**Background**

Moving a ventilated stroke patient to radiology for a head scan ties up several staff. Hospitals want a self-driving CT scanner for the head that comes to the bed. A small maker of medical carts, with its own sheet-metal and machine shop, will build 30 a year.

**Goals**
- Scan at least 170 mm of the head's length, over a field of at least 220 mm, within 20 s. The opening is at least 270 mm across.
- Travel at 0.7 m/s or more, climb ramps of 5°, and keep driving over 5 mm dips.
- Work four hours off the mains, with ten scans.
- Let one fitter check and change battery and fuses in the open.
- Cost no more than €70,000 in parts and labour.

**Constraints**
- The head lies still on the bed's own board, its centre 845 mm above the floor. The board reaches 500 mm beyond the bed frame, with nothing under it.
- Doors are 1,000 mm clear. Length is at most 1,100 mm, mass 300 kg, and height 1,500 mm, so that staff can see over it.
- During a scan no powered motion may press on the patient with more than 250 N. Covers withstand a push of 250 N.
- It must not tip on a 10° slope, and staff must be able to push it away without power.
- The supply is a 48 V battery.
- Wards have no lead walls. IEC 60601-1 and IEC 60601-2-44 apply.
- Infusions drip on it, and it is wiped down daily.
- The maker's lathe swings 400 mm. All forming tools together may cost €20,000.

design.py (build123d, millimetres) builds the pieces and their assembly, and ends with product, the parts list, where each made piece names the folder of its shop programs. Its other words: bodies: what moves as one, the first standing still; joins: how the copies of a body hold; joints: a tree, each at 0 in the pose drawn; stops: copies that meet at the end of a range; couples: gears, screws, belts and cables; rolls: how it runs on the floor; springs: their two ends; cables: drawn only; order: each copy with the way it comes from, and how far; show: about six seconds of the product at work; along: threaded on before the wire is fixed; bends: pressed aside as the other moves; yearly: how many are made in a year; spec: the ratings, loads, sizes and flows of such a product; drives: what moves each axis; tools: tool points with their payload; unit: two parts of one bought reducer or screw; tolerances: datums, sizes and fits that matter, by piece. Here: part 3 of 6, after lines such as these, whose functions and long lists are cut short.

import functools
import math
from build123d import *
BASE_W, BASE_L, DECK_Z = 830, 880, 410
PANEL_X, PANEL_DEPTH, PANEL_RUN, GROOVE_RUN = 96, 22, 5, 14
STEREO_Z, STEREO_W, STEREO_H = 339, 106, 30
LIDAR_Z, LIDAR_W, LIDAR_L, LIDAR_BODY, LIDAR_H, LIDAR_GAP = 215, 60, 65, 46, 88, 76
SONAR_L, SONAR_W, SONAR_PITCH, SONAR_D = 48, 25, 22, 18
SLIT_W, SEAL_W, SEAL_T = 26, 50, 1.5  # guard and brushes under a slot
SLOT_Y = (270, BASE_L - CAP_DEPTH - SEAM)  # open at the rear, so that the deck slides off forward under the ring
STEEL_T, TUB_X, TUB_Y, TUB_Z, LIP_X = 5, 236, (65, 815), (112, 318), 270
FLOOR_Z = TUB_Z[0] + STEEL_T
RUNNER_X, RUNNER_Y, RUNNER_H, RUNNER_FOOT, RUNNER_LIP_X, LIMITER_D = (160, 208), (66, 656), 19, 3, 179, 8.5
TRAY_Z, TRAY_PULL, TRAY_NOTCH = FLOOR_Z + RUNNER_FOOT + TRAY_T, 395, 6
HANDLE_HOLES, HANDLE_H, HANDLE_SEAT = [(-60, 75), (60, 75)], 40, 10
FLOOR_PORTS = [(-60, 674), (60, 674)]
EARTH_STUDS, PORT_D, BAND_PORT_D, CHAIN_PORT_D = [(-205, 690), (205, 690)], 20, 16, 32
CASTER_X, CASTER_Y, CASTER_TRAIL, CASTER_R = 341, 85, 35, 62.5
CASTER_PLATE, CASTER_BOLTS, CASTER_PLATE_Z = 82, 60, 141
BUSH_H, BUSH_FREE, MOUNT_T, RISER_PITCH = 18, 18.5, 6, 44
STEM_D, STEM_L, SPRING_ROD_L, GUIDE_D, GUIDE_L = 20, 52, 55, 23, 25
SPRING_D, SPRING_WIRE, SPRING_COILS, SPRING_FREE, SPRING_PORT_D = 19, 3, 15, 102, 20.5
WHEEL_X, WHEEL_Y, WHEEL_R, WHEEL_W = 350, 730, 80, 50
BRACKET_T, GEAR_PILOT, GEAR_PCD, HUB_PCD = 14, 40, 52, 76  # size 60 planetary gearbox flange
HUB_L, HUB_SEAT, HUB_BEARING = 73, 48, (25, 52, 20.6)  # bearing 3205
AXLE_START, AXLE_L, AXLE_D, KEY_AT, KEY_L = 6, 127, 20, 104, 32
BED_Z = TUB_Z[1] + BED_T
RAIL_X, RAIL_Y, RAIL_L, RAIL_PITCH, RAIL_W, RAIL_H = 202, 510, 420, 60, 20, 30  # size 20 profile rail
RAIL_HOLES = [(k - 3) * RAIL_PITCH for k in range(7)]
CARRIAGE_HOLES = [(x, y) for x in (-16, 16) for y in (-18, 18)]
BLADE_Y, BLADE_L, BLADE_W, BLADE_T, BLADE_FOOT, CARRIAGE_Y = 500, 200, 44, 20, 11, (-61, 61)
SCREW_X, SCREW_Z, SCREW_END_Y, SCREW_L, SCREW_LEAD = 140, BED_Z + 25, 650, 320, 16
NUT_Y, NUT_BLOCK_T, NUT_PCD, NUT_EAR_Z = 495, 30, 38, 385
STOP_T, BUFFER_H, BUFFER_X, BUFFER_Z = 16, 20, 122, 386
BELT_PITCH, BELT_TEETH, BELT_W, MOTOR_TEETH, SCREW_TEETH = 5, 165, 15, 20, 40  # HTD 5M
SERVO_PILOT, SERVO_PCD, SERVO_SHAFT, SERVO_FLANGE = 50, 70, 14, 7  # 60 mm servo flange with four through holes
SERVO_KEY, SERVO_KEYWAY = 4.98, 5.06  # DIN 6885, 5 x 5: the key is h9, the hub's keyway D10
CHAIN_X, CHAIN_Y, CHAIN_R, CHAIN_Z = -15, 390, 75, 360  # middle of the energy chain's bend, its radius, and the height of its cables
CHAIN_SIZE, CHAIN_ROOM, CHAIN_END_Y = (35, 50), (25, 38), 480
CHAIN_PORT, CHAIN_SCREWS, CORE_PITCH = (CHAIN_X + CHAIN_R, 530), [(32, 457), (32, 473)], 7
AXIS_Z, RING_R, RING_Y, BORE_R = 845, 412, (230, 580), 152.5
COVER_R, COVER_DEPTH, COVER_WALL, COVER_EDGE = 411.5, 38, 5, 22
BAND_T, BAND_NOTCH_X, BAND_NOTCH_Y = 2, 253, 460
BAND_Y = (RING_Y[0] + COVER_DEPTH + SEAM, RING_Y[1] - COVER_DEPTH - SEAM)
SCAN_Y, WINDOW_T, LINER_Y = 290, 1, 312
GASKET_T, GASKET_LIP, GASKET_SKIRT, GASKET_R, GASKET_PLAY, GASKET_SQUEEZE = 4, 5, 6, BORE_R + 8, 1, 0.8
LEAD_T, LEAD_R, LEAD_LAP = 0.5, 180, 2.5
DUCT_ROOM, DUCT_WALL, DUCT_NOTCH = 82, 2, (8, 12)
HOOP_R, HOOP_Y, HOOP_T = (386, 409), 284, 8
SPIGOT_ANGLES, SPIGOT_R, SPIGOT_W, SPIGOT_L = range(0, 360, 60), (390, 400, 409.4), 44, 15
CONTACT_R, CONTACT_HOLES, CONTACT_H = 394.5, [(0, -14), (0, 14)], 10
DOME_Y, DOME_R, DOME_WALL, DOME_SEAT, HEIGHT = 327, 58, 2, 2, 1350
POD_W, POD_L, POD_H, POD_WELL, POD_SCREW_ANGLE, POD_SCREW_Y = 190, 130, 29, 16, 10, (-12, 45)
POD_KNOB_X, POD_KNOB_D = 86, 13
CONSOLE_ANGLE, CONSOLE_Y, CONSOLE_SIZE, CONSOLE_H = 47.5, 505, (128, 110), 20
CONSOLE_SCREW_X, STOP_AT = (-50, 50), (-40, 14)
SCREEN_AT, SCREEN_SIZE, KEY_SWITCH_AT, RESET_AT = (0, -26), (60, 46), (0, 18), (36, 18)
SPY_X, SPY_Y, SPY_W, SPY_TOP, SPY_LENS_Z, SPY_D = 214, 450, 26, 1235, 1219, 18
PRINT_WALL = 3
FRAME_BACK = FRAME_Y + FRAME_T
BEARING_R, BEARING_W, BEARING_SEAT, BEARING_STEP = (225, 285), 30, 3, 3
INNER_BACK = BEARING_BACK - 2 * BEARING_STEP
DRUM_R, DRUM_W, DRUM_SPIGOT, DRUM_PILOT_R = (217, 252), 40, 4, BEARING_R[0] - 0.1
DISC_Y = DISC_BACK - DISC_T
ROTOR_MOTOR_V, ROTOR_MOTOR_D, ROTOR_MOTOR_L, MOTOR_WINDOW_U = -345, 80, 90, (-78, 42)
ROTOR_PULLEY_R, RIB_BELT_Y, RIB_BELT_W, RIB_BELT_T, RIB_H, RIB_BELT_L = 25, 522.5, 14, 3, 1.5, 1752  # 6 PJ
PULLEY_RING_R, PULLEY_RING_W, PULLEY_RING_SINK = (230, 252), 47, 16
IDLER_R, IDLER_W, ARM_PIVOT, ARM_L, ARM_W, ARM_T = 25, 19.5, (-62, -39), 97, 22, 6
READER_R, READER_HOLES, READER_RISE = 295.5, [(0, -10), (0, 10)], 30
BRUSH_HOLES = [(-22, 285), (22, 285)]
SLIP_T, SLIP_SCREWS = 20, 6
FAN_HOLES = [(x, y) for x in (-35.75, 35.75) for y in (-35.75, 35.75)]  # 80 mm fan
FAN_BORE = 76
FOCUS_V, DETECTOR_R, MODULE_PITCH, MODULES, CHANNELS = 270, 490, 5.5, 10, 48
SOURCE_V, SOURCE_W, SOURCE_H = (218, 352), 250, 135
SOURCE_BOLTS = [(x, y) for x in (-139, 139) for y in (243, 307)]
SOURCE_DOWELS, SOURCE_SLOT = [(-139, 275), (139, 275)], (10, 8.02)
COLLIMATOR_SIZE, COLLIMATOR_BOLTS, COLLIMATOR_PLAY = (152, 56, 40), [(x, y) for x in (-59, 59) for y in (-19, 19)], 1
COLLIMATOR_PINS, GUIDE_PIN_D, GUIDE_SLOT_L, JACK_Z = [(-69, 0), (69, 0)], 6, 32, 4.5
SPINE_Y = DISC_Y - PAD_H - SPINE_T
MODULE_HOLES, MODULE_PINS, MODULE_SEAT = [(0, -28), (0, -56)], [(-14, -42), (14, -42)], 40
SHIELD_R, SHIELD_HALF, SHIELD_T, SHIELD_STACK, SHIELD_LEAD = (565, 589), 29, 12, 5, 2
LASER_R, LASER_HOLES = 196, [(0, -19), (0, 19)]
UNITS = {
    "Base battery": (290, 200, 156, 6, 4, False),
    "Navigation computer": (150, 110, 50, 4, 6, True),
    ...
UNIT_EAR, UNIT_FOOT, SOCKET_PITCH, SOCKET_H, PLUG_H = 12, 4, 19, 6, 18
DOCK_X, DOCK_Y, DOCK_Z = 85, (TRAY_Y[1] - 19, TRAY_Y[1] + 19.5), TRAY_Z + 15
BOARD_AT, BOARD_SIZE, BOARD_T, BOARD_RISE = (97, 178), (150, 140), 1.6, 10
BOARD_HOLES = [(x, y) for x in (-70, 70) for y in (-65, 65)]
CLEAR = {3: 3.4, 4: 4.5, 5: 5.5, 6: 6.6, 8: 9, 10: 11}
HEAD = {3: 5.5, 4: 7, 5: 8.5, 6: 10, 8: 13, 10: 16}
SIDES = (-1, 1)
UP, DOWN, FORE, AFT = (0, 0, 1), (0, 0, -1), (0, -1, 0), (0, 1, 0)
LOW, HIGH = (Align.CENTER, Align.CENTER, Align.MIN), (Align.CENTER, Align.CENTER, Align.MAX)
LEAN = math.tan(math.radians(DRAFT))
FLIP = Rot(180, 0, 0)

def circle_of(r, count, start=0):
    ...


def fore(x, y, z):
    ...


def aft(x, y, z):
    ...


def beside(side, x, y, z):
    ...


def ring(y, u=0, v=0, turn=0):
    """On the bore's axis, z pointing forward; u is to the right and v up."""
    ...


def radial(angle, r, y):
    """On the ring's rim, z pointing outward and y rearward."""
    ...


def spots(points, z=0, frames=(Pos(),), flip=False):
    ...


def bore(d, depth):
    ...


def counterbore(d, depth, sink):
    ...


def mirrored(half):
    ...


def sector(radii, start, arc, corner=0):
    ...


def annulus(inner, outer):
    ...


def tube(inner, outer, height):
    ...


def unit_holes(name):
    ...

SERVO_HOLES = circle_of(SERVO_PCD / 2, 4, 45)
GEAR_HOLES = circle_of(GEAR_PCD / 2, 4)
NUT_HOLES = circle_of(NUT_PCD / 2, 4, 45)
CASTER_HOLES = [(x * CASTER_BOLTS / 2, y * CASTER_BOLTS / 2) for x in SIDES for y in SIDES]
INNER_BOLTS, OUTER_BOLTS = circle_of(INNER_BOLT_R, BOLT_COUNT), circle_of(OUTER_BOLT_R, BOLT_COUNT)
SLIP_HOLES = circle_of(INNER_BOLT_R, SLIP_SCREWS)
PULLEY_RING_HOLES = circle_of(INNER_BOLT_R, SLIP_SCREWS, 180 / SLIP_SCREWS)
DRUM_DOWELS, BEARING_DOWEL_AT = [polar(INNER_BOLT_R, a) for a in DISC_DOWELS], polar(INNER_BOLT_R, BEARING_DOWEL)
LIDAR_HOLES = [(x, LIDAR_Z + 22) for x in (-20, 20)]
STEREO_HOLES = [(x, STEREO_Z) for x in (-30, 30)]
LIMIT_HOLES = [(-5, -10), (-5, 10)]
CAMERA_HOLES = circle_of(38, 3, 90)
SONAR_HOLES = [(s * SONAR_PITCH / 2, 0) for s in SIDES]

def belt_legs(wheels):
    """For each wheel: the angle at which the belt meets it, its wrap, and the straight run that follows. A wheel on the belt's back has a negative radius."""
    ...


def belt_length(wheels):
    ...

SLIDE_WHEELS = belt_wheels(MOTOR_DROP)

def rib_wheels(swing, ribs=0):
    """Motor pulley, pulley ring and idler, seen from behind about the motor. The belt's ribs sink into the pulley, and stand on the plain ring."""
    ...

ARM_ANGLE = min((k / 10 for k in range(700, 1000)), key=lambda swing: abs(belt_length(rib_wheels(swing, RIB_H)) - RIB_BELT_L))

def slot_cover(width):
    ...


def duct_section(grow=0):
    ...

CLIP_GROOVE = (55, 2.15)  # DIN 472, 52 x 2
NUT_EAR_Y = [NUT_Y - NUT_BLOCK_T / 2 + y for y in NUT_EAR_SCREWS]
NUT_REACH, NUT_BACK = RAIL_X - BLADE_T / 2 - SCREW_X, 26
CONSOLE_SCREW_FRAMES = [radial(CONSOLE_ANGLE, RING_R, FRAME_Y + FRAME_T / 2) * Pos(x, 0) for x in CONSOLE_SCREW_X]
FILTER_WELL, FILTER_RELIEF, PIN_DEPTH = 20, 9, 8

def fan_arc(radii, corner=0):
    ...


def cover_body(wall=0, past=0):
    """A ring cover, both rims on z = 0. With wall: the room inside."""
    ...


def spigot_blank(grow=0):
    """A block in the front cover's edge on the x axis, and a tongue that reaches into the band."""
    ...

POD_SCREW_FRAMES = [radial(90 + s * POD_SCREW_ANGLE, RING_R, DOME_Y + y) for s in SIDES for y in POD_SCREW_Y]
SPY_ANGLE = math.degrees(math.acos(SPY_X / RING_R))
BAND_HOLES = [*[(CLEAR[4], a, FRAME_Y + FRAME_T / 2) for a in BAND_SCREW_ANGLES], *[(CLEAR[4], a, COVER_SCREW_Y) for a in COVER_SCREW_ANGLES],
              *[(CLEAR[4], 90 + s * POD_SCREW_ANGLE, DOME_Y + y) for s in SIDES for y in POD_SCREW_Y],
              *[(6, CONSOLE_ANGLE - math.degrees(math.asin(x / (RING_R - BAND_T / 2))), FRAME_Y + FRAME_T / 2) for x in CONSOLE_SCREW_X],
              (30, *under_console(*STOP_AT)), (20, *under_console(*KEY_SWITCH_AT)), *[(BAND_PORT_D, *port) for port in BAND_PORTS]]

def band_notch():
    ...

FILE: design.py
def make_dome_housing():
    """z = 0 is the top of the band."""
    here, w = radial(90, RING_R, DOME_Y).inverse(), PRINT_WALL
    with BuildPart() as pod:
        with Locations((0, 0, POD_H)):
            Box(POD_W, POD_L, POD_H + 20, align=HIGH)
        chamfer(pod.edges().filter_by(Axis.X).group_by(Axis.Z)[-1].sort_by(Axis.Y)[-1], 6)
        fillet([e for e in pod.edges() if e.center().Z > -19], 2)
        with Locations(*[(s * POD_KNOB_X, 0, POD_H) for s in SIDES]):
            Sphere(POD_KNOB_D / 2)
        with Locations((0, 0, POD_H - w - 2)):
            Box(POD_W - 2 * w, POD_L - 2 * w, 60, align=HIGH, mode=Mode.SUBTRACT)
        with Locations((0, 0, POD_H - 1)):
            Cylinder(DOME_R - 1, POD_WELL + w - 1, align=HIGH)
        with Locations(*[here * f * Pos(0, 0, -2) for f in POD_SCREW_FRAMES]):
            Cylinder(6, POD_H + 5, align=LOW)
        with Locations(here * ring(DOME_Y)):
            Cylinder(RING_R, 2 * POD_L, mode=Mode.SUBTRACT)
        with Locations((0, 0, POD_H)):
            bore(2 * DOME_R + 1, DOME_SEAT + 0.15)
            bore(2 * DOME_R - 8, POD_WELL)
            bore(16, POD_H)
        with Locations(*spots(CAMERA_HOLES, POD_H - POD_WELL)):
            bore(CLEAR[3], w)
        with Locations(*[here * f * Pos(0, 0, -1) * FLIP for f in POD_SCREW_FRAMES]):
            bore(3.3, 15)
    return pod.part


DOME_SKIRT = HEIGHT - DOME_R - (AXIS_Z + RING_R + POD_H - DOME_SEAT)


def dome_body(wall=0, past=0):
    """A half sphere on a short skirt; its rim is z = 0."""
    r = DOME_R - wall
    with BuildPart() as dome:
        with BuildSketch(Plane.XZ):
            with BuildLine():
                Polyline((0, DOME_SKIRT + r), (0, -past), (r + (DOME_SKIRT + past) * LEAN, -past), (r, DOME_SKIRT))
                CenterArc((0, DOME_SKIRT), r, 0, 90)
            make_face()
        revolve(axis=Axis.Z)
    return dome.part


def make_dome():
    with BuildPart() as dome:
        add(dome_body())
        add(dome_body(DOME_WALL, 1), mode=Mode.SUBTRACT)
    return dome.part


CONSOLE_SINK = 12


def make_console():
    """z = 0 is the band's surface under its middle."""
    here, w = radial(CONSOLE_ANGLE, RING_R, CONSOLE_Y).inverse(), PRINT_WALL
    with BuildPart() as console:
        with Locations((0, 0, CONSOLE_H)):
            Box(*CONSOLE_SIZE, CONSOLE_H + 10, align=HIGH)
        fillet([e for e in console.edges() if e.center().Z > -9], 2)
        with Locations((0, 0, CONSOLE_H - w)):
            Box(CONSOLE_SIZE[0] - 2 * w, CONSOLE_SIZE[1] - 2 * w, 60, align=HIGH, mode=Mode.SUBTRACT)
        with Locations((*SCREEN_AT, CONSOLE_H)):  # seat of the touch screen
            Box(SCREEN_SIZE[0] + 2 * w, SCREEN_SIZE[1] + 2 * w, 5 + w, align=HIGH)
            Box(SCREEN_SIZE[0] + 0.6, SCREEN_SIZE[1] + 0.6, 5, align=HIGH, mode=Mode.SUBTRACT)
            bore(24, 10)
        with Locations(*[here * f * Pos(0, 0, CONSOLE_H) for f in CONSOLE_SCREW_FRAMES]):
            Cylinder(7.5, CONSOLE_H + 10, align=HIGH)
            counterbore(4, CONSOLE_H + 10, CONSOLE_SINK)
        with Locations(*spots([STOP_AT, KEY_SWITCH_AT, RESET_AT], CONSOLE_H)):
            bore(16.3, w)  # 16 mm panel switches
        with Locations(here * ring(CONSOLE_Y)):
            Cylinder(RING_R, 2 * CONSOLE_SIZE[1], mode=Mode.SUBTRACT)
    return console.part


def make_camera_post():
    """Its top is z = 0; the patient camera looks forward out of it, and a spigot sits in the band."""
    with BuildPart() as mast:
        Box(SPY_W, SPY_W, 60, align=HIGH)
        fillet([e for e in mast.edges() if e.center().Z > -59], 2)
        with Locations(fore(-SPY_X, 0, AXIS_Z - SPY_TOP)):
            Cylinder(RING_R + 0.1, 2 * SPY_W, mode=Mode.SUBTRACT)
        with Locations(Pos(-SPY_X, -SPY_Y, -SPY_TOP) * radial(SPY_ANGLE, RING_R - BAND_T, SPY_Y)):
            Cylinder(BAND_PORT_D / 2 - 0.25, BAND_T + 1, align=LOW)
        with Locations(fore(0, -SPY_W / 2, SPY_LENS_Z - SPY_TOP)):
            bore(SPY_D + 0.3, 20)
        with Locations((0, 0, SPY_LENS_Z - SPY_TOP)):
            bore(8, 60)
    return mast.part


def make_safety_board():
    with BuildPart() as board:
        Box(*BOARD_SIZE, BOARD_T, align=LOW)
        with Locations(*spots(BOARD_HOLES, BOARD_T)):
            bore(3.2, BOARD_T)
    return board.part


# ---------------------------------------------------------------- bought: fasteners

@functools.cache
def make_screw(standard):
    """ISO 4762, ISO 7380, ISO 4026 and tapping screws, by their names."""
    kind, size = standard.split()
    d, length = (float(v) for v in size.lstrip("M").split("x"))
    with BuildPart() as screw:
        Cylinder(d / 2, length, align=HIGH)
        chamfer(screw.edges().group_by(Axis.Z)[0], 0.12 * d)
        high = {"ISO4762": d, "ISO7380": 0.55 * d, "TAPPING": 0.8 * d, "ISO4026": 0}[kind]
        if high:
            Cylinder(HEAD[d] / 2 if kind == "ISO4762" else 0.95 * d, high, align=LOW)
            fillet(screw.edges().group_by(Axis.Z)[-1], 0.1 * d if kind == "ISO4762" else 0.5 * d)
        with BuildSketch(Plane.XY.offset(high)):
            RegularPolygon(0.4 * d if kind == "ISO4762" else 0.25 * d, 6, major_radius=False)
        extrude(amount=-0.45 * d, mode=Mode.SUBTRACT)
    return screw.part


@functools.cache
def make_nut(d, flats, high):
    with BuildPart() as nut:
        with BuildSketch():
            RegularPolygon(flats / 2, 6, major_radius=False)
            Circle(d / 2, mode=Mode.SUBTRACT)
        extrude(amount=high)
    return nut.part


def make_lock_nut():
    with BuildPart() as nut:
        add(make_nut(6, 10, 5.2))
        with Locations((0, 0, 5.2)):
            add(tube(3, 4.6, 1.8))
    return nut.part


def make_dowel(d=8, length=24):
    with BuildPart() as pin:
        Cylinder(d / 2, length, align=LOW)
        chamfer(pin.edges().filter_by(GeomType.CIRCLE), d / 10)
    return pin.part


def make_insert():
    with BuildPart() as insert:
        Cylinder(2.5, 8, align=HIGH)
        bore(4, 8)
    return insert.part


def make_standoff():
    with BuildPart() as pillar:
        with BuildSketch():
            RegularPolygon(2.75, 6, major_radius=False)
        extrude(amount=BOARD_RISE)
        Cylinder(1.5, 6, align=HIGH)
        with Locations((0, 0, BOARD_RISE)):
            bore(3, 7)
    return pillar.part


def make_wheel_key():
    with BuildPart() as key:
        with BuildSketch(Plane.YZ):
            SlotOverall(KEY_L - 0.1, 5.98, rotation=90)
        extrude(amount=6)
    return key.part


def make_circlip():
    with BuildPart() as clip:
        extrude(sector((23, CLIP_GROOVE[0] / 2 - 0.02), 12, 336), 2, dir=UP)
    return clip.part


def make_bush(hole, wall):
    """Rubber, pushed into a cable hole until its lip springs out behind the wall."""
    with BuildPart() as bush:
        Cylinder(hole / 2 + 2.5, 1.5, align=LOW)
        Cylinder(hole / 2 + 0.2, wall, align=HIGH)
        with Locations((0, 0, -wall)):
            Cone(hole / 2 - 0.5, hole / 2 + 0.8, 1.5, align=HIGH)
        Cylinder(hole / 2 - 2.5, 3 * wall + 3, mode=Mode.SUBTRACT)
    return bush.part


def make_slot_seal():
    """Two brushes that meet under a slot guard's slit, as they sit: parted round the blade."""
    nose, tail, half, slit = BLADE_Y - BLADE_L / 2, BLADE_Y + BLADE_L / 2, BLADE_T / 2, 0.3
    with BuildPart() as seal:
        with BuildSketch():
            add(slot_cover(SEAL_W))
            Polygon(*mirrored([(slit, SLOT_Y[0]), (slit, nose - 15), (half, nose), (half, tail), (slit, tail + 15), (slit, BASE_L)]), align=None, mode=Mode.SUBTRACT)
        extrude(amount=SEAL_T)
    return seal.part


CHAIN_LUG_T, CHAIN_TOW_T = 4, SCREW_X - NUT_BACK + CHAIN_X - CHAIN_R - CHAIN_SIZE[0] / 2


def chain_half(side, end_y):
    """One run of the energy chain, on its side on the bed, with its half of the bend; the links are not drawn"""
    with BuildPart() as chain:
        for (w, h), mode in ((CHAIN_SIZE, Mode.ADD), (CHAIN_ROOM, Mode.SUBTRACT)):
            with BuildSketch(Plane.XY.offset(BED_Z + 0.5 + CHAIN_SIZE[1] / 2)), Locations((CHAIN_X, CHAIN_Y)):
                add(sector((CHAIN_R - w / 2, CHAIN_R + w / 2), 225 + 45 * side, 90))
                with Locations((side * CHAIN_R, 0)):
                    Rectangle(w, end_y - CHAIN_Y, align=(Align.CENTER, Align.MIN))
            extrude(amount=h / 2, both=True, mode=mode)
    return chain.part


def make_fixed_chain():
    with BuildPart() as chain:
        add(chain_half(1, CHAIN_END_Y))
        with Locations((CHAIN_X + CHAIN_R, CHAIN_END_Y, BED_Z)):
            Box(35, 30, CHAIN_LUG_T, align=(Align.MAX, Align.MAX, Align.MIN))
        with Locations(*spots(CHAIN_SCREWS, BED_Z + CHAIN_LUG_T)):
            bore(CLEAR[5], CHAIN_LUG_T)
    return chain.part


TOW_SCREWS = [beside(1, NUT_BACK - SCREW_X + CHAIN_TOW_T, y, NUT_EAR_Z) for y in NUT_EAR_Y]


def make_moving_chain():
    with BuildPart() as chain:
        add(chain_half(-1, NUT_Y - NUT_BLOCK_T))
        with Locations((NUT_BACK - SCREW_X, NUT_Y, NUT_EAR_Z - 5)):
            Box(CHAIN_TOW_T, 2 * NUT_BLOCK_T, 24, align=(Align.MIN, Align.MAX, Align.CENTER))
        with Locations(*TOW_SCREWS):
            bore(CLEAR[5], CHAIN_TOW_T)
    return chain.part


def make_runner_sleeve():
    """Takes a skid screw's load past the acetal."""
    with BuildPart() as sleeve:
        Cylinder(LIMITER_D / 2 - 0.1, RUNNER_H, align=HIGH)
        Cylinder(7, 1, align=LOW)
        Cylinder(3.2, 3 * RUNNER_H, mode=Mode.SUBTRACT)
    return sleeve.part


def make_handle():
    with BuildPart() as handle:
        with BuildSketch(Plane.XZ):
            RectangleRounded(140, 2 * HANDLE_H, 14)
            RectangleRounded(98, 2 * HANDLE_H - 20, 8, mode=Mode.SUBTRACT)
            Rectangle(140, HANDLE_H, align=(Align.CENTER, Align.MIN), mode=Mode.INTERSECT)
        extrude(amount=11, both=True)
        with Locations(*spots([(x, 0) for x, _ in HANDLE_HOLES], HANDLE_H)):
            counterbore(6, HANDLE_H, HANDLE_H - HANDLE_SEAT)
    return handle.part


CLIP_RISE = 4.5


def make_wire_clip():
    """The cable runs along x."""
    with BuildPart() as clip:
        Box(12, 14, 1.2, align=LOW)
        with Locations(beside(1, 0, 0, CLIP_RISE)):
            Cylinder(4.3, 8)
            Cylinder(3.1, 8, mode=Mode.SUBTRACT)
    return clip.part


def make_cable_gland():
    with BuildPart() as gland:
        add(make_nut(7, 24, 5))
        Cylinder(11, 22, align=LOW)
        fillet(gland.edges().group_by(Axis.Z)[-1], 4)
        Cylinder(10, 10, align=HIGH)
        Cylinder(3.1, 50, mode=Mode.SUBTRACT)
    return gland.part


EARTH_WASHER_T, LUG_T, LUG_L = 0.6, 0.8, 18


def make_earth_lug():
    """Its barrel points along y."""
    with BuildPart() as lug:
        with BuildSketch():
            Circle(4)
            Rectangle(4, 9, align=(Align.CENTER, Align.MIN))
            Circle(2.15, mode=Mode.SUBTRACT)
        extrude(amount=LUG_T)
        with Locations(aft(0, LUG_L, 2.3)):
            Cylinder(2.4, 10, align=HIGH)
    return lug.part


def make_buffer():
    with BuildPart() as buffer:
        Cylinder(10, BUFFER_H, align=LOW)
        fillet(buffer.edges().group_by(Axis.Z)[-1], 2)
        Cylinder(3, 14, align=HIGH)
    return buffer.part


# ---------------------------------------------------------------- bought: casters and wheel drives

CASTER_AXLE = Location((0, CASTER_TRAIL, CASTER_R), (0, 90, 0))
CASTER_WEB, CASTER_TREAD, CASTER_RIM = 15, 13, 52


def make_caster_plate():
    with BuildPart() as plate:
        with BuildSketch():
            RectangleRounded(CASTER_PLATE, CASTER_PLATE, 8)
        extrude(amount=5)
        Cylinder(STEM_D / 2 - 0.02, 5 + STEM_L, align=LOW)
        chamfer(plate.edges().sort_by(Axis.Z)[-1], 0.5)
        Cylinder(SPRING_D / 2 - SPRING_WIRE - 0.25, 5 + STEM_L + SPRING_ROD_L, align=LOW)  # keeps the spring from buckling
        chamfer(plate.edges().sort_by(Axis.Z)[-1], 1)
        Cylinder(10, 12, align=HIGH)
        Cylinder(24, 1, align=HIGH)
        with Locations(*spots(CASTER_HOLES, 5)):
            bore(CLEAR[6], 5)
    return plate.part


def make_caster_body():
    """Its swivel axis is z, the floor z = 0."""
    top = CASTER_PLATE_Z - 1.05
    with BuildPart() as body:
        with Locations((0, 0, top)):
            Cylinder(27, top - CASTER_R, align=HIGH)
        with BuildSketch(Plane.XZ), Locations((0, top)):
            Ellipse(31, top - CASTER_R - 3)
        extrude(amount=40, both=True, mode=Mode.INTERSECT)
        with Locations(*spots([(0, 0)], CASTER_WEB, [CASTER_AXLE, CASTER_AXLE * FLIP])):
            Cylinder(CASTER_R + 1.5, 30, align=LOW, mode=Mode.SUBTRACT)
        with Locations(CASTER_AXLE):
            Cylinder(CASTER_R - 4, 2 * CASTER_WEB)
            Cylinder(6.05, 60, mode=Mode.SUBTRACT)
        with Locations((0, 0, 36)):
            Box(60, 200, 40, align=HIGH, mode=Mode.SUBTRACT)
        with Locations((0, 0, top)):
            bore(20.1, 12)
        extrude(Plane.XY.offset(top - 11) * annulus(26.2, 28), 1, dir=UP, mode=Mode.SUBTRACT)  # the seam under its collar
    return body.part


def make_caster_bush():
    with BuildPart() as bush:
        Cylinder(10, BUSH_FREE, align=LOW)
        with Locations((0, 0, 0), (0, 0, BUSH_FREE - 2.5)):
            Cylinder(11, 2.5, align=LOW)
        Cylinder(3.25, BUSH_FREE, align=LOW, mode=Mode.SUBTRACT)
    return bush.part


def make_caster_wheels():
    with BuildPart() as pair:
        Cylinder(6, 2 * CASTER_WEB + 4)
        with Locations(*spots([(0, 0)], CASTER_WEB + 0.2, [Pos(), FLIP])):
            Cylinder(CASTER_RIM, CASTER_TREAD + 1, align=LOW)
            Cylinder(22, CASTER_TREAD + 2.5, align=LOW)
    return pair.part


def tyre(inner, outer, width, edge):
    with BuildPart() as tread:
        Cylinder(outer, width)
        fillet(tread.edges().filter_by(GeomType.CIRCLE), edge)
        Cylinder(inner, width, mode=Mode.SUBTRACT)
    return tread.part


WHEEL_RIM = 66

WHEEL_NOSE = WHEEL_X - TUB_X - BRACKET_T - HUB_SEAT - HUB_BEARING[2]
WHEEL_FACE = TUB_X + AXLE_START + AXLE_L + 1 - WHEEL_X


def make_wheel_centre():
    with BuildPart() as wheel:
        Cylinder(WHEEL_RIM, WHEEL_W)
        with Locations(*spots([(0, 0)], WHEEL_W / 2, [Pos(), FLIP])):
            bore(2 * WHEEL_RIM - 16, 17)
        with Locations((0, 0, WHEEL_FACE)):
            Cylinder(16, WHEEL_FACE + WHEEL_NOSE, align=HIGH)
        Cylinder(AXLE_D / 2, 100, mode=Mode.SUBTRACT)
        Box(AXLE_D / 2 + 2.8, 6, 100, align=(Align.MIN, Align.CENTER, Align.CENTER), mode=Mode.SUBTRACT)
        with PolarLocations(38, 6):
            Cylinder(11, WHEEL_W, mode=Mode.SUBTRACT)
    return wheel.part


def motor_case(length, pilot, plug):
    """A 60 mm servo or gearbox flange on z = 0, with its brake and encoder cap behind."""
    with BuildPart() as case:
        Box(60, 60, length, align=HIGH)
        chamfer(case.edges().filter_by(Axis.Z), 2)
        for z in (12, length - 45, length - 22):
            with BuildSketch(Plane.XY.offset(-z)):
                Rectangle(62, 62)
                Rectangle(58, 58, mode=Mode.SUBTRACT)
            extrude(amount=-1, mode=Mode.SUBTRACT)
        Cylinder(pilot / 2 - 0.02, 3, align=LOW)
        with Locations((0, 0, 3)):
            bore(SERVO_SHAFT + 0.1, 23.1)
        with Locations(plug):
            Cylinder(8, SOCKET_H, align=LOW)
    return case.part


GEARMOTOR_L, SLIDE_MOTOR_L = 215, 120
GEARMOTOR_PLUG = Location((-30, 0, FLOOR_PORTS[1][0] - TUB_X), (0, -90, 0))
ROTOR_MOTOR_PLUG = beside(1, ROTOR_MOTOR_D / 2, 0, 20 - ROTOR_MOTOR_L)
RELEASE_EYE = Pos(45, 0, 10 - GEARMOTOR_L)


def make_wheel_gearmotor():
    with BuildPart() as case:
        add(motor_case(GEARMOTOR_L, GEAR_PILOT, GEARMOTOR_PLUG))
        with Locations(*spots(GEAR_HOLES)):
            bore(5, 11)
        with Locations(RELEASE_EYE):  # the brake's release lever
            Box(15, 10, 12, align=(Align.MAX, Align.CENTER, Align.CENTER))
    return case.part


def make_slide_motor():
    with BuildPart() as case:
        add(motor_case(SLIDE_MOTOR_L, SERVO_PILOT, Pos(0, 0, -SLIDE_MOTOR_L) * FLIP))
        with Locations(*spots(SERVO_HOLES, -SERVO_FLANGE)):
            Box(11, 11, SLIDE_MOTOR_L, align=HIGH, mode=Mode.SUBTRACT)
        with Locations(*spots(SERVO_HOLES)):
            bore(CLEAR[5], SERVO_FLANGE)
    return case.part


def make_motor_shaft(length):
    with BuildPart() as shaft:
        with Locations((0, 0, length)):
            Cylinder(SERVO_SHAFT / 2 - 0.01, length + 20, align=HIGH)
        with BuildSketch(Plane.YZ), Locations((0, length - 13)):
            SlotOverall(22, SERVO_KEY, rotation=90)
        extrude(amount=9)
    return shaft.part


# ---------------------------------------------------------------- bought: scan slide

def rail_bar(length, play):
    w, waist, h = RAIL_W / 2 + play, 7.3 + play, 17.5
    with BuildPart() as bar:
        with BuildSketch(Plane.XZ):
            Polygon(*mirrored([(w, -play), (w, 8), (waist, 10), (waist, 12), (w, 14), (w, h + play)]), align=None)
        extrude(amount=length / 2, both=True)
    return bar.part


def make_rail():
    with BuildPart() as rail:
        add(rail_bar(RAIL_L, 0))
        with Locations(*spots([(0, y) for y in RAIL_HOLES], 17.5)):
            bore(6, 17.5)
            bore(9.5, 8.5)
    return rail.part


def make_carriage():
    with BuildPart() as carriage:
        with Locations((0, 0, 4.6)):
            Box(44, 50.5, RAIL_H - 4.6, align=LOW)
            Box(42.6, 77.5, 24, align=LOW)
        add(rail_bar(80, 0.05), mode=Mode.SUBTRACT)
        with Locations(*spots(CARRIAGE_HOLES, RAIL_H)):
            bore(5, 6)
    return carriage.part


JOURNAL_L, DRIVE_END_L, SUPPORT_L = 36, 30, 25


def make_ball_screw():
    """The shoulder for the fixed bearings is z = 0; the drive end has a flat."""
    with BuildPart() as screw:
        Cylinder(8, SCREW_L, align=LOW)
        Cylinder(5.01, SCREW_L + 11, align=LOW)
        Cylinder(6, JOURNAL_L, align=HIGH)
        Cylinder(4.99, JOURNAL_L + DRIVE_END_L, align=HIGH)
        with Locations((9.2, 0, -JOURNAL_L - 1)):
            Box(10, 10, DRIVE_END_L, align=HIGH, mode=Mode.SUBTRACT)
    return screw.part


def make_ball_nut():
    with BuildPart() as nut:
        Cylinder(24, 10, align=HIGH)
        Box(48, 40, 10, align=HIGH, mode=Mode.INTERSECT)
        Cylinder(13.98, 40, align=LOW)
        Cylinder(8.05, 100, mode=Mode.SUBTRACT)
        with Locations(*spots(NUT_HOLES + circle_of(NUT_PCD / 2, 2))):
            bore(CLEAR[5], 10)
    return nut.part


SUPPORT_SEAT = 23.5


def support(y0, y1, holes, bearing):
    """A BK or BF support standing on z = 0, its bore along y."""
    rise = SCREW_Z - BED_Z
    with BuildPart() as block:
        with Locations((0, (y0 + y1) / 2)):
            Box(60, y1 - y0, 32.5, align=LOW)
            Box(34, y1 - y0, 43, align=LOW)
        with Locations(aft(0, y1, rise)):
            bore(bearing + 0.1, y1 - y0)
        with Locations(*spots(holes, 32.5)):
            counterbore(6, 32.5, 32.5 - SUPPORT_SEAT)
    return block.part


def timing_pulley(teeth, shaft, keyed):
    tip = teeth * BELT_PITCH / (2 * math.pi) - 0.57
    with BuildPart() as pulley:
        with BuildSketch(Plane.XY.offset(9.5)):
            Circle(tip)
            with PolarLocations(tip - 0.6, teeth):
                RectangleRounded(3.4, 3.3, 1.2, mode=Mode.SUBTRACT)
        extrude(amount=BELT_W + 2)
        with Locations((0, 0, 8), (0, 0, BELT_W + 11.5)):
            Cylinder(tip + 2.6, 1.5, align=LOW)
        Cylinder(14, 8, align=LOW)
        Cylinder(shaft / 2, 80, mode=Mode.SUBTRACT)
        if keyed:
            Box(9.3, SERVO_KEYWAY, 80, align=(Align.MIN, Align.CENTER, Align.CENTER), mode=Mode.SUBTRACT)
        with Locations(Location((14, 0, 4), (0, 90, 0))):
            bore(4, 14)
    return pulley.part


def belt_point(wheels, s, out):
    """The point s along a belt's pitch line, and out outside it."""
    for (x, y, r), (meet, wrap, run) in zip(wheels, belt_legs(wheels)):
        if s <= r * wrap + run + 1e-6:
            angle, on = meet + min(s / r, wrap), max(s - r * wrap, 0)
            return x + (r + out) * math.cos(angle) - on * math.sin(angle), y + (r + out) * math.sin(angle) + on * math.cos(angle)
        s -= r * wrap + run


def belt_face(wheels, out):
    arcs = [[Vector(x + (r + out) * math.cos(meet + f * wrap), y + (r + out) * math.sin(meet + f * wrap)) for f in (0, 0.5, 1)] for (x, y, r), (meet, wrap, _) in zip(wheels, belt_legs(wheels))]
    return Face(Wire([edge for a, b in zip(arcs, arcs[1:] + arcs[:1]) for edge in (Edge.make_three_point_arc(*a), Edge.make_line(a[2], b[0]))]))


def make_slide_belt():
    step = belt_length(SLIDE_WHEELS) / BELT_TEETH
    tooth = [(-1.5, -0.55), (-0.8, -2.4), (0.8, -2.4), (1.5, -0.55)]
    inside = Wire.make_polygon([belt_point(SLIDE_WHEELS, (k + 0.5) * step + s, out) for k in range(BELT_TEETH) for s, out in tooth])
    with BuildPart() as belt:
        extrude(Face(belt_face(SLIDE_WHEELS, 1.2).outer_wire(), [inside]), BELT_W, dir=UP)
    return belt.part


def pulley_turn(k, near):
    """The turn, near the one wanted, at which pulley k meshes with the belt."""
    legs = belt_legs(SLIDE_WHEELS)
    start = sum(w[2] * wrap + run for w, (_, wrap, run) in zip(SLIDE_WHEELS[:k], legs))
    first = math.degrees(legs[k][0] + (BELT_PITCH / 2 - start) % BELT_PITCH / SLIDE_WHEELS[k][2])
    step = math.degrees(BELT_PITCH / SLIDE_WHEELS[k][2])
    return first + step * round((near - first) / step)


LIMIT_H = 20


def make_limit_switch():
    with BuildPart() as switch:
        Box(24, 30, LIMIT_H, align=LOW)
        chamfer(switch.edges().filter_by(Axis.Z), 1.5)
        with Locations(*spots(LIMIT_HOLES, LIMIT_H)):
            bore(CLEAR[4], LIMIT_H)
    return switch.part


# ---------------------------------------------------------------- bought: ring

RACE_R, OUTER_SINK, INNER_W = sum(BEARING_R) / 2, 9, BEARING_W - BEARING_STEP


def make_bearing_outer():
    with BuildPart() as race:
        extrude(annulus(RACE_R + 1, BEARING_R[1]), BEARING_W, dir=UP)
        extrude(Plane.XY.offset(14) * annulus(RACE_R - 4, RACE_R + 2), 8, dir=UP)
        with Locations(*spots(OUTER_BOLTS, BEARING_W)):
            counterbore(8, BEARING_W, OUTER_SINK)
    return race.part


def make_bearing_inner():
    with BuildPart() as race:
        extrude(annulus(BEARING_R[0], RACE_R - 1), INNER_W, dir=UP)
        extrude(Plane.XY.offset(13.95 - 2 * BEARING_STEP) * annulus(RACE_R - 4.05, RACE_R), 8.1, dir=UP, mode=Mode.SUBTRACT)
        with Locations(*spots(INNER_BOLTS, INNER_W)):
            bore(8, INNER_W)
        with Locations((*BEARING_DOWEL_AT, INNER_W)):  # the dowel only clocks the drum, which its spigot centres
            bore(8.5, 14)
    return race.part


def make_rotor_motor():
    """Its flange is z = 0."""
    with BuildPart() as case:
        Cylinder(ROTOR_MOTOR_D / 2, ROTOR_MOTOR_L, align=HIGH)
        chamfer(case.edges().filter_by(GeomType.CIRCLE), 1.5)
        Cylinder(GEAR_PILOT / 2 - 0.02, 3, align=LOW)
        with Locations((0, 0, 3)):
            bore(SERVO_SHAFT + 0.1, 23.1)
        with Locations(*spots(GEAR_HOLES)):
            bore(5, 11)
        with Locations(ROTOR_MOTOR_PLUG * Pos(0, 0, SOCKET_H)):
            Cylinder(8, 2 * SOCKET_H, align=HIGH)
    return case.part


RIB_PULLEY_L = 22


def make_rib_pulley():
    with BuildPart() as pulley:
        Cylinder(ROTOR_PULLEY_R, RIB_PULLEY_L, align=LOW)
        with Locations((0, 0, 0), (0, 0, RIB_PULLEY_L - 3)):
            Cylinder(ROTOR_PULLEY_R + 3, 3, align=LOW)
        with BuildSketch(Plane.XZ), Locations(*[(ROTOR_PULLEY_R, RIB_PULLEY_L / 2 + (k - 2.5) * 2.34) for k in range(6)]):  # PJ grooves
            Polygon((0.1, -0.9), (0.1, 0.9), (-2.2, 0), align=None)
        revolve(axis=Axis.Z, mode=Mode.SUBTRACT)
        Cylinder(SERVO_SHAFT / 2, 60, mode=Mode.SUBTRACT)
        Box(9.3, SERVO_KEYWAY, 60, align=(Align.MIN, Align.CENTER, Align.CENTER), mode=Mode.SUBTRACT)
        with Locations(Location((ROTOR_PULLEY_R, 0, RIB_PULLEY_L / 2), (0, 90, 0))):
            bore(4, ROTOR_PULLEY_R)
    return pulley.part


def make_rib_belt():
    wheels = rib_wheels(ARM_ANGLE)
    with BuildPart() as belt:
        extrude(belt_face(wheels, RIB_BELT_T - 0.02) - belt_face(wheels, 0.02), RIB_BELT_W, dir=UP)
    return belt.part


def make_idler():
    with BuildPart() as idler:
        with Locations((0, 0, IDLER_W / 2)):
            Cylinder(IDLER_R, IDLER_W - 2)
            Cylinder(11.05, IDLER_W, mode=Mode.SUBTRACT)
        chamfer(idler.edges().filter_by(GeomType.CIRCLE).group_by(SortBy.RADIUS)[-1], 0.5)
    return idler.part


SLIP_R, SLIP_RIM_R, SLIP_SINK, SLIP_TRACKS = (170, 250), 227.5, 9, range(176, 225, 6)


def make_slip_ring():
    """The land on its rim centres the pulley ring."""
    with BuildPart() as plate:
        extrude(annulus(*SLIP_R), SLIP_T - 1, dir=UP)
        for radii in [(r - 2.2, r + 2.2) for r in SLIP_TRACKS] + [(SLIP_RIM_R, SLIP_R[1])]:
            extrude(annulus(*radii), SLIP_T, dir=UP)
        extrude(annulus(SLIP_RIM_R, PULLEY_RING_R[0] - 0.1), SLIP_T + 3, dir=UP)
        with Locations(*spots(SLIP_HOLES, SLIP_T)):
            counterbore(8, SLIP_T, SLIP_SINK)
        with Locations(*spots(PULLEY_RING_HOLES, SLIP_T)):
            bore(CLEAR[8], SLIP_T)
    return plate.part


BRUSH_FOOT, BRUSH_PLUGS = 12, [(x, y) for y in (182, 202) for x in (-SOCKET_PITCH, 0, SOCKET_PITCH)]
BRUSH_ARCH = (225, 260, 38)  # from and to which radius it clears pulley ring and belt, and how high


@functools.cache
def plugged_socket():
    """A keyed socket with its plug in it"""
    with BuildPart() as plug:
        Box(15, 11, SOCKET_H, align=LOW)
        Box(13, 9, PLUG_H, align=LOW)
        with Locations((0, 5.5)):
            Box(3, 3, SOCKET_H, align=LOW)
    return plug.part


def make_brush_block():
    """Bolts to the frame's back, z = 0, arches over the belt and reaches in to the tracks; it is swung aside on its leads when the belt is changed."""
    reach, (inner, outer, high) = FRAME_BACK - INNER_BACK - SLIP_T, BRUSH_ARCH
    with BuildPart() as block:
        with Locations((0, SLIP_R[0] + 2)):
            Box(60, 128, BRUSH_FOOT, align=(Align.CENTER, Align.MIN, Align.MIN))
        with Locations((0, (inner + outer) / 2)):
            Box(60, outer - inner + 20, high + 8, align=LOW)
            Box(60, outer - inner, high, align=LOW, mode=Mode.SUBTRACT)
        with Locations(*[(0, r) for r in SLIP_TRACKS]):
            Box(16, 3.6, reach - 0.02, align=HIGH)
        with Locations(*spots(BRUSH_PLUGS, BRUSH_FOOT)):
            add(plugged_socket())
        with Locations(*spots(BRUSH_HOLES, BRUSH_FOOT)):
            bore(CLEAR[5], BRUSH_FOOT)
    return block.part


READER_T, SCALE_T = 13, 1.5


def make_reader():
    with BuildPart() as head:
        with Locations((-8, 0)):
            Box(READER_R + 8 - DRUM_R[1] - SCALE_T - 0.6, 36, READER_T, align=(Align.MIN, Align.CENTER, Align.MIN))
        with Locations(*spots(READER_HOLES, READER_T)):
            bore(CLEAR[4], READER_T)
    return head.part


FAN_T = 25


def make_fan():
    with BuildPart() as fan:
        with BuildSketch():
            RectangleRounded(80, 80, 4)
            Circle(FAN_BORE / 2, mode=Mode.SUBTRACT)
            Circle(17.5)
        extrude(amount=FAN_T)
        with PolarLocations(27.5, 4, 45):
            Box(24, 3, 3, align=LOW)
        with Locations(*[Rot(0, 0, k * 360 / 7) * Location((25.5, 0, 14), (50, 0, 0)) for k in range(7)]):
            Box(20, 18, 1.2)
        with Locations(*spots(FAN_HOLES, FAN_T)):
            bore(4.3, FAN_T)
    return fan.part


SOURCE_FOOT, BEAM_Z = 10, DISC_Y - SCAN_Y
SOURCE_PLUG = Location((SOURCE_W / 2, FOCUS_V, 80), (0, 90, 0))


def make_source():
    """Tube, high-voltage tank and lead lining in one finned case; its port looks at the axis.

    Its foot has a hole for one dowel and a slot, in line with it, for the other, so that any source fits any disc."""
    v0, v1 = SOURCE_V
    with BuildPart() as tank:
        with BuildSketch() as s:
            Polygon(*mirrored([(SOURCE_W / 2, v0), (SOURCE_W / 2, v1)]), align=None)
            chamfer(s.vertices().group_by(Axis.Y)[-1], 26)
        extrude(amount=SOURCE_H - 5)
        with BuildSketch(), Locations((0, 275)):
            RectangleRounded(304, 94, 6)
        extrude(amount=SOURCE_FOOT)
        with Locations((0, FOCUS_V + 5, 0)):  # the tube's end cap
            Cylinder(42, SOURCE_H, align=LOW)
        with Locations((0, v1, SOURCE_H)), GridLocations(14, 0, 13, 1):
            Box(7, 24, 100, align=HIGH, mode=Mode.SUBTRACT)
        with Locations(SOURCE_PLUG):
            Cylinder(10, SOCKET_H, align=LOW)
        with Locations(*spots(SOURCE_BOLTS, SOURCE_FOOT)):
            bore(CLEAR[8], SOURCE_FOOT)
        with Locations(*spots(SOURCE_DOWELS[:1], SOURCE_FOOT)):
            bore(SOURCE_SLOT[1], SOURCE_FOOT)
        with BuildSketch(), Locations(SOURCE_DOWELS[1]):
            SlotOverall(*SOURCE_SLOT)
        extrude(amount=SOURCE_FOOT, mode=Mode.SUBTRACT)
        with Locations(fore(0, v0, BEAM_Z)):
            Box(70, 16, 20, align=HIGH, mode=Mode.SUBTRACT)
        with Locations(*spots(COLLIMATOR_BOLTS, 0, [fore(0, v0, BEAM_Z)])):
            bore(5, 12)
        with Locations(*spots(COLLIMATOR_PINS, 0, [fore(0, v0, BEAM_Z)])):
            bore(GUIDE_PIN_D, PIN_DEPTH)
    return tank.part


MODULE_SIZE, MODULE_GRID = (48.3, 70, 63), 14  # butts on its neighbours within 0.1


def make_detector_module():
    """Scatter grid, scintillator tiles and carrier; y points at the focal spot."""
    w, l, h = MODULE_SIZE
    with BuildPart() as module:
        with Locations((0, -MODULE_GRID)):
            Box(w, l - MODULE_GRID, h, align=(Align.CENTER, Align.MAX, Align.MIN))
        with Locations((0, 0, SPINE_Y - SCAN_Y)), GridLocations(2, 0, 23, 1):
            Box(0.2, MODULE_GRID + 1, 34, align=(Align.CENTER, Align.MAX, Align.CENTER))
        with Locations(*spots(MODULE_PINS)):
            Cylinder(1.99, 6, align=HIGH)
        with Locations(*spots(MODULE_HOLES, h)):
            counterbore(4, h, h - MODULE_SEAT)
    return module.part


LASER_LEAD = Pos(10, 0, 20)


def make_localiser():
    """A line laser on its post, in the scan plane; it looks along -x."""
    with BuildPart() as laser:
        with BuildSketch():
            RectangleRounded(20, 50, 3)
        extrude(amount=UNIT_FOOT)
        Box(20, 20, BEAM_Z + 10, align=LOW)
        with Locations(beside(-1, 10, 0, BEAM_Z)):
            Cylinder(6, 8, align=LOW)
        with Locations(*spots(LASER_HOLES, UNIT_FOOT)):
            bore(CLEAR[4], UNIT_FOOT)
    return laser.part


def unit_sockets(name):
    """In one row or two, on top; the battery's are on its end, so that its leads pass the hatch."""
    w, l, h, _, count, _ = UNITS[name]
    across = count if count * SOCKET_PITCH < w else math.ceil(count / 2)
    places = [((k % across - (across - 1) / 2) * SOCKET_PITCH, (k // across - (count > across) / 2) * SOCKET_PITCH) for k in range(count)]
    return spots(places, 0, [aft(0, l / 2, h - 30) if name == "Base battery" else Pos(0, 0, h)])


@functools.cache
def make_unit(name):
    """A boxed unit on two mounting ears, with a socket for each of its leads."""
    w, l, h, d, _, finned = UNITS[name]
    with BuildPart() as unit:
        Box(w, l, h, align=LOW)
        chamfer(unit.edges().filter_by(Axis.Z), 2)
        if finned:
            with GridLocations(10, l, int(w / 10) - 1, 2):
                Box(5, 12, h, align=LOW, mode=Mode.SUBTRACT)
        with BuildSketch():
            RectangleRounded(w + 2 * UNIT_EAR, l, 3)
        extrude(amount=UNIT_FOOT)
        with Locations(*unit_sockets(name)):
            add(plugged_socket())
        with Locations(*spots(unit_holes(name), UNIT_FOOT)):
            bore(CLEAR[d], UNIT_FOOT)
    return unit.part


def dock_nose(name, y, z, play=0):
    """The shrouded contacts and two guide pins of a drawer connector, pointing rearward."""
    w = UNITS[name][0]
    with BuildPart() as nose, Locations(aft(0, y, z)):
        Box(w - 36 + 2 * play, 16 + 2 * play, 10 + play, align=LOW)
        with GridLocations(w - 20, 0, 2, 1):
            Cylinder(3 + play, 20 + play, align=LOW)
        chamfer(nose.edges().group_by(Axis.Y)[-1], 2)
    return nose.part


def make_dock_plug(name):
    with BuildPart() as plug:
        add(make_unit(name))
        add(dock_nose(name, UNITS[name][1] / 2, DOCK_Z - TRAY_Z))
    return plug.part


def make_dock_socket(name):
    with BuildPart() as socket:
        add(make_unit(name))
        add(dock_nose(name, -UNITS[name][1] / 2, DOCK_Z - FLOOR_Z, 0.3), mode=Mode.SUBTRACT)
    return socket.part


def make_band_lining():
    here = ring(BAND_Y[1]).inverse()
    with BuildPart() as lining:
        extrude(annulus(RING_R - BAND_T - LEAD_T, RING_R - BAND_T - 0.02), BAND_Y[1] - BAND_Y[0], dir=UP)
        extrude(band_notch(), BAND_Y[1] - BAND_NOTCH_Y, dir=UP, mode=Mode.SUBTRACT)
        for d, angle, y in BAND_HOLES:
            with Locations(here * radial(angle, RING_R, y)):
                bore(d + (2 if y > BAND_NOTCH_Y and d != BAND_PORT_D else 6), 6)
    return lining.part


def make_beam_stop_lining():
    with BuildPart() as lining:
        extrude(fan_arc((SHIELD_R[0] - SHIELD_LEAD, SHIELD_R[0] - 0.02)), SHIELD_STACK * SHIELD_T, dir=UP)
    return lining.part


def cover_lining(holes, spigots=(), windows=()):
    """Dressed into a cover, round its edge and over its spigots, until it laps the band's lining; the gores are not drawn"""
    under, over = ([spigot_blank(grow).rotate(Axis.Z, angle) for angle in spigots] for grow in (0.1, 0.1 + LEAD_T))
    with BuildPart() as room:
        add(cover_body(COVER_WALL + 0.1 + LEAD_T, LEAD_LAP + 1))
        for blank in over:
            add(blank, mode=Mode.SUBTRACT)
    with BuildPart() as lining:
        if spigots:
            add(over)
            Cylinder(SPIGOT_R[2], 2 * SPIGOT_L, align=HIGH, mode=Mode.INTERSECT)
        add(cover_body(COVER_WALL + 0.1, LEAD_LAP))
        for hollow in (*under, room.part):
            add(hollow, mode=Mode.SUBTRACT)
        Cylinder(LEAD_R, 3 * COVER_DEPTH, mode=Mode.SUBTRACT)
        for d, points in holes:
            with Locations(*spots(points, COVER_DEPTH)):
                bore(d, 2 * COVER_DEPTH)
        for frame in windows:
            extrude(frame * duct_section(DUCT_WALL + LEAD_T + 0.1), COVER_DEPTH, mode=Mode.SUBTRACT)
    return lining.part


def make_window_gasket():
    """Bonded on the end of the front cover's bore or of the liner, z = 0; the scan window bends its thin lip back, and its body stops a push."""
    skirt, top = BORE_R + COVER_WALL + 0.2, GASKET_T + GASKET_LIP
    body, tip = BORE_R + WINDOW_T + GASKET_PLAY, BORE_R + WINDOW_T - GASKET_SQUEEZE
    with BuildPart() as gasket:
        with BuildSketch(Plane.XZ):
            Polygon((BORE_R, 0), (skirt, 0), (skirt, -GASKET_SKIRT), (GASKET_R, -GASKET_SKIRT), (GASKET_R, top), (body, top),
                    (body, top - 1), (tip, GASKET_T + 2), (tip, GASKET_T + 1.5), (body, top - 2.5), (body, GASKET_T), (BORE_R, GASKET_T), align=None)
        revolve(axis=Axis.Z)
    return gasket.part


PAD_T, PAD_Y = 3, RING_Y[0] + COVER_DEPTH + LEAD_T + 0.1


def make_contact_pad():
    with BuildPart() as pad, Locations((-3, 0)):
        Box(14, 20, PAD_T, align=LOW)
    return pad.part


def make_contact_block():
    """Its four sprung pins meet a pad in the front cover, so that the cover comes off without a lead."""
    with BuildPart() as block:
        Box(8, 36, CONTACT_H, align=LOW)
        with GridLocations(0, 4.5, 1, 4):
            Cylinder(1, HOOP_Y - PAD_Y - PAD_T, align=LOW)
        with Locations(*spots(CONTACT_HOLES, CONTACT_H)):
            bore(CLEAR[3], CONTACT_H)
    return block.part


# ---------------------------------------------------------------- bought: sensors and controls

SONAR_T, SONAR_DEEP = 2.5, 14


def make_sonar():
    with BuildPart() as sonar:
        with BuildSketch():
            SlotOverall(SONAR_L, SONAR_W)
        extrude(amount=SONAR_T)
        fillet(sonar.edges().group_by(Axis.Z)[-1], 1)
        with Locations(*spots(SONAR_HOLES)):
            Cylinder(SONAR_D / 2, SONAR_DEEP, align=HIGH)
        with Locations(*spots(SONAR_HOLES, SONAR_T)):
            bore(SONAR_D, 1.5)
    return sonar.part


def make_sonar_rim():
    return tube(SONAR_D / 2 - 2.5, SONAR_D / 2, 1.5)


def make_lidar():
    """Its back is z = 0; the optics' hood stands on the body."""
    with BuildPart() as lidar:
        Box(LIDAR_W, LIDAR_BODY, LIDAR_L, align=(Align.CENTER, Align.MIN, Align.MIN))
        fillet(lidar.edges().filter_by(Axis.Z), 3)
        with Locations(aft(0, LIDAR_BODY, LIDAR_L - LIDAR_W / 2)):
            Cone(29, 26, LIDAR_H - LIDAR_BODY, align=LOW)
        fillet(lidar.edges().sort_by(Axis.Y)[-1], 3)
        with Locations(*spots([(x, z - LIDAR_Z) for x, z in LIDAR_HOLES], flip=True)):
            bore(4, 10)
    return lidar.part


STEREO_L = TUB_Y[0] - STEEL_T - PANEL_DEPTH + 1


def stereo_windows():
    with BuildSketch() as s:
        with GridLocations(76, 0, 2, 1):
            Circle(9)
        Rectangle(10, 14)
    return s.sketch


def make_stereo_camera():
    with BuildPart() as camera:
        with BuildSketch():
            SlotOverall(STEREO_W, STEREO_H)
        extrude(amount=STEREO_L)
        fillet(camera.edges().group_by(Axis.Z)[-1], 1.5)
        extrude(Plane.XY.offset(STEREO_L) * stereo_windows(), 3, dir=DOWN, mode=Mode.SUBTRACT)
        with Locations(*spots([(x, 0) for x, _ in STEREO_HOLES], flip=True)):
            bore(4, 10)
        with Locations(FLIP):
            bore(PORT_D + 3, 3)  # its socket
    return camera.part


def make_stereo_glass():
    with BuildPart() as glass:
        extrude(stereo_windows(), 2.5, dir=UP)
    return glass.part


PUCK_H = 14


def make_dome_camera_base():
    with BuildPart() as base:
        Cylinder(DOME_R - 6, PUCK_H, align=LOW)
        with Locations((0, 0, PUCK_H)):
            bore(20.1, 8)
        with Locations(*spots(CAMERA_HOLES, flip=True)):
            bore(3, 8)
    return base.part


def make_dome_camera_head():
    with BuildPart() as head:
        Cylinder(10, 7.95, align=HIGH)
        with Locations((0, 0, 0.1)):
            Cylinder(42, 4, align=LOW)
            Cylinder(10, 2)
            with GridLocations(62, 0, 2, 1):
                Box(7, 26, 40, align=LOW)
        with Locations(Location((0, 0, 30), (0, 90, 0))):
            Cylinder(6, 60)
        with Locations((0, 0, 30)):
            Sphere(24)
        with Locations(fore(0, 0, 30)):
            Cylinder(13, 32, align=LOW)
    return head.part


def make_patient_camera():
    with BuildPart() as camera:
        Cylinder(SPY_D / 2, 19, align=LOW)
        with Locations((0, 0, 19)):
            Cone(4, 7, 2, align=HIGH, mode=Mode.SUBTRACT)
    return camera.part


def make_screen():
    with BuildPart() as screen:
        Box(*SCREEN_SIZE, 5, align=LOW)
    return screen.part


STOP_DEEP = 28


def make_stop_body():
    """With its guard collar, which is open toward front and back."""
    with BuildPart() as body:
        Cylinder(15.5, 17, align=LOW)
        with Locations((0, 0, 17)):
            bore(25, 12)
            bore(10, 17)
            Box(17, 40, 10, align=HIGH, mode=Mode.SUBTRACT)
        Cylinder(8, 12, align=HIGH)
        Cylinder(7, STOP_DEEP, align=HIGH)
    return body.part


def make_stop_head():
    with BuildPart() as head:
        with Locations((0, 0, 17)):
            Cylinder(11.5, 8, align=HIGH)
            fillet(head.edges().group_by(Axis.Z)[-1], 2)
            Cylinder(5, 13, align=HIGH)
    return head.part


INLET_T, INLET_DEEP, INLET_SCREWS = 3, 24, [(-20, 0), (20, 0)]


def make_inlet():
    with BuildPart() as inlet:
        with BuildSketch():
            RectangleRounded(31, 51.5, 2)
            SlotOverall(50, 12)
        extrude(amount=INLET_T)
        with BuildSketch():
            RectangleRounded(27.1, 47.1, 2.3)
        extrude(amount=-INLET_DEEP)
        with BuildSketch(Plane.XY.offset(INLET_T)), Locations((0, -13.5)):
            Polygon(*mirrored([(12.3, -8.3), (12.3, 3.3), (7.3, 8.3)]), align=None)
        extrude(amount=-16.5, mode=Mode.SUBTRACT)
        with Locations((-7, -15.5), (7, -15.5), (0, -11.5)):
            Box(2, 4, 14, align=HIGH)
        with Locations((0, 14, INLET_T)):
            Box(18, 12, 3, align=LOW)
        with Locations(*spots(INLET_SCREWS, INLET_T)):
            bore(CLEAR[3], INLET_T)
    return inlet.part


SWITCH_DEEP = 44


def make_main_switch():
    with BuildPart() as switch:
        Cylinder(16, 5, align=LOW)
        Box(9, 30, 18, align=LOW)
        Cylinder(11, 14, align=HIGH)
        Cylinder(10, SWITCH_DEEP, align=HIGH)
    return switch.part


RESET_DEEP, FITTING_DEEP, HAND_PLUG_L, HAND_SWITCH_RISE, HAND_SWITCH_L = 11, 24, 34, 17, 110


def flush_switch(deep):
    """For a 16 mm hole."""
    with BuildPart() as switch:
        Cylinder(9.5, 1.5, align=LOW)
        Cylinder(8, 9, align=HIGH)
        Cylinder(7, deep, align=HIGH)
    return switch.part


def make_reset_button():
    with BuildPart() as button:
        add(flush_switch(RESET_DEEP))
        with Locations((0, 0, 1.5)):
            bore(12, 0.5)
    return button.part


def make_key_switch():
    with BuildPart() as switch:
        add(flush_switch(STOP_DEEP))
        with Locations((0, 0, 1.5)):
            Box(2, 8, 16, align=HIGH, mode=Mode.SUBTRACT)
    return switch.part


def panel_fitting(d, high):
    """A lamp, or a socket with its plug in it, for a 22 mm hole."""
    with BuildPart() as fitting:
        Cylinder(d / 2, high, align=LOW)
        fillet(fitting.edges().group_by(Axis.Z)[-1], d / 4)
        Cylinder(14.5, 3, align=LOW)
        Cylinder(11, 14, align=HIGH)
        Cylinder(10, FITTING_DEEP, align=HIGH)
    return fitting.part


def make_hand_switch():
    """It lies along x in its holder, with its button at -x."""
    with BuildPart() as switch:
        with Locations(beside(-1, 0, 0, HAND_SWITCH_RISE)):
            Cylinder(13, HAND_SWITCH_L)
            fillet(switch.edges().filter_by(GeomType.CIRCLE), 4)
            Cylinder(7, HAND_SWITCH_L / 2 + 8, align=LOW)
    return switch.part


def make_hand_switch_holder():
    with BuildPart() as holder:
        Box(50, 32, HAND_SWITCH_RISE + 5, align=LOW)
        fillet(holder.edges().filter_by(Axis.Z), 2)
        with Locations(beside(1, 0, 0, HAND_SWITCH_RISE)):
            Cylinder(13, 50, mode=Mode.SUBTRACT)
    return holder.part


RELEASE_BODY, RELEASE_OUTLETS = (36, 60, 40), (-6, 6)
RELEASE_REACH, RELEASE_THREAD = 82, 12
STRAP_W, STRAP_T, STRAP_ROLL = 20, 1.5, (26, 52)  # the roll's start above the strap's screw, and its height
RELEASE_PLUG = beside(1, RELEASE_BODY[0] / 2, 20, 28)
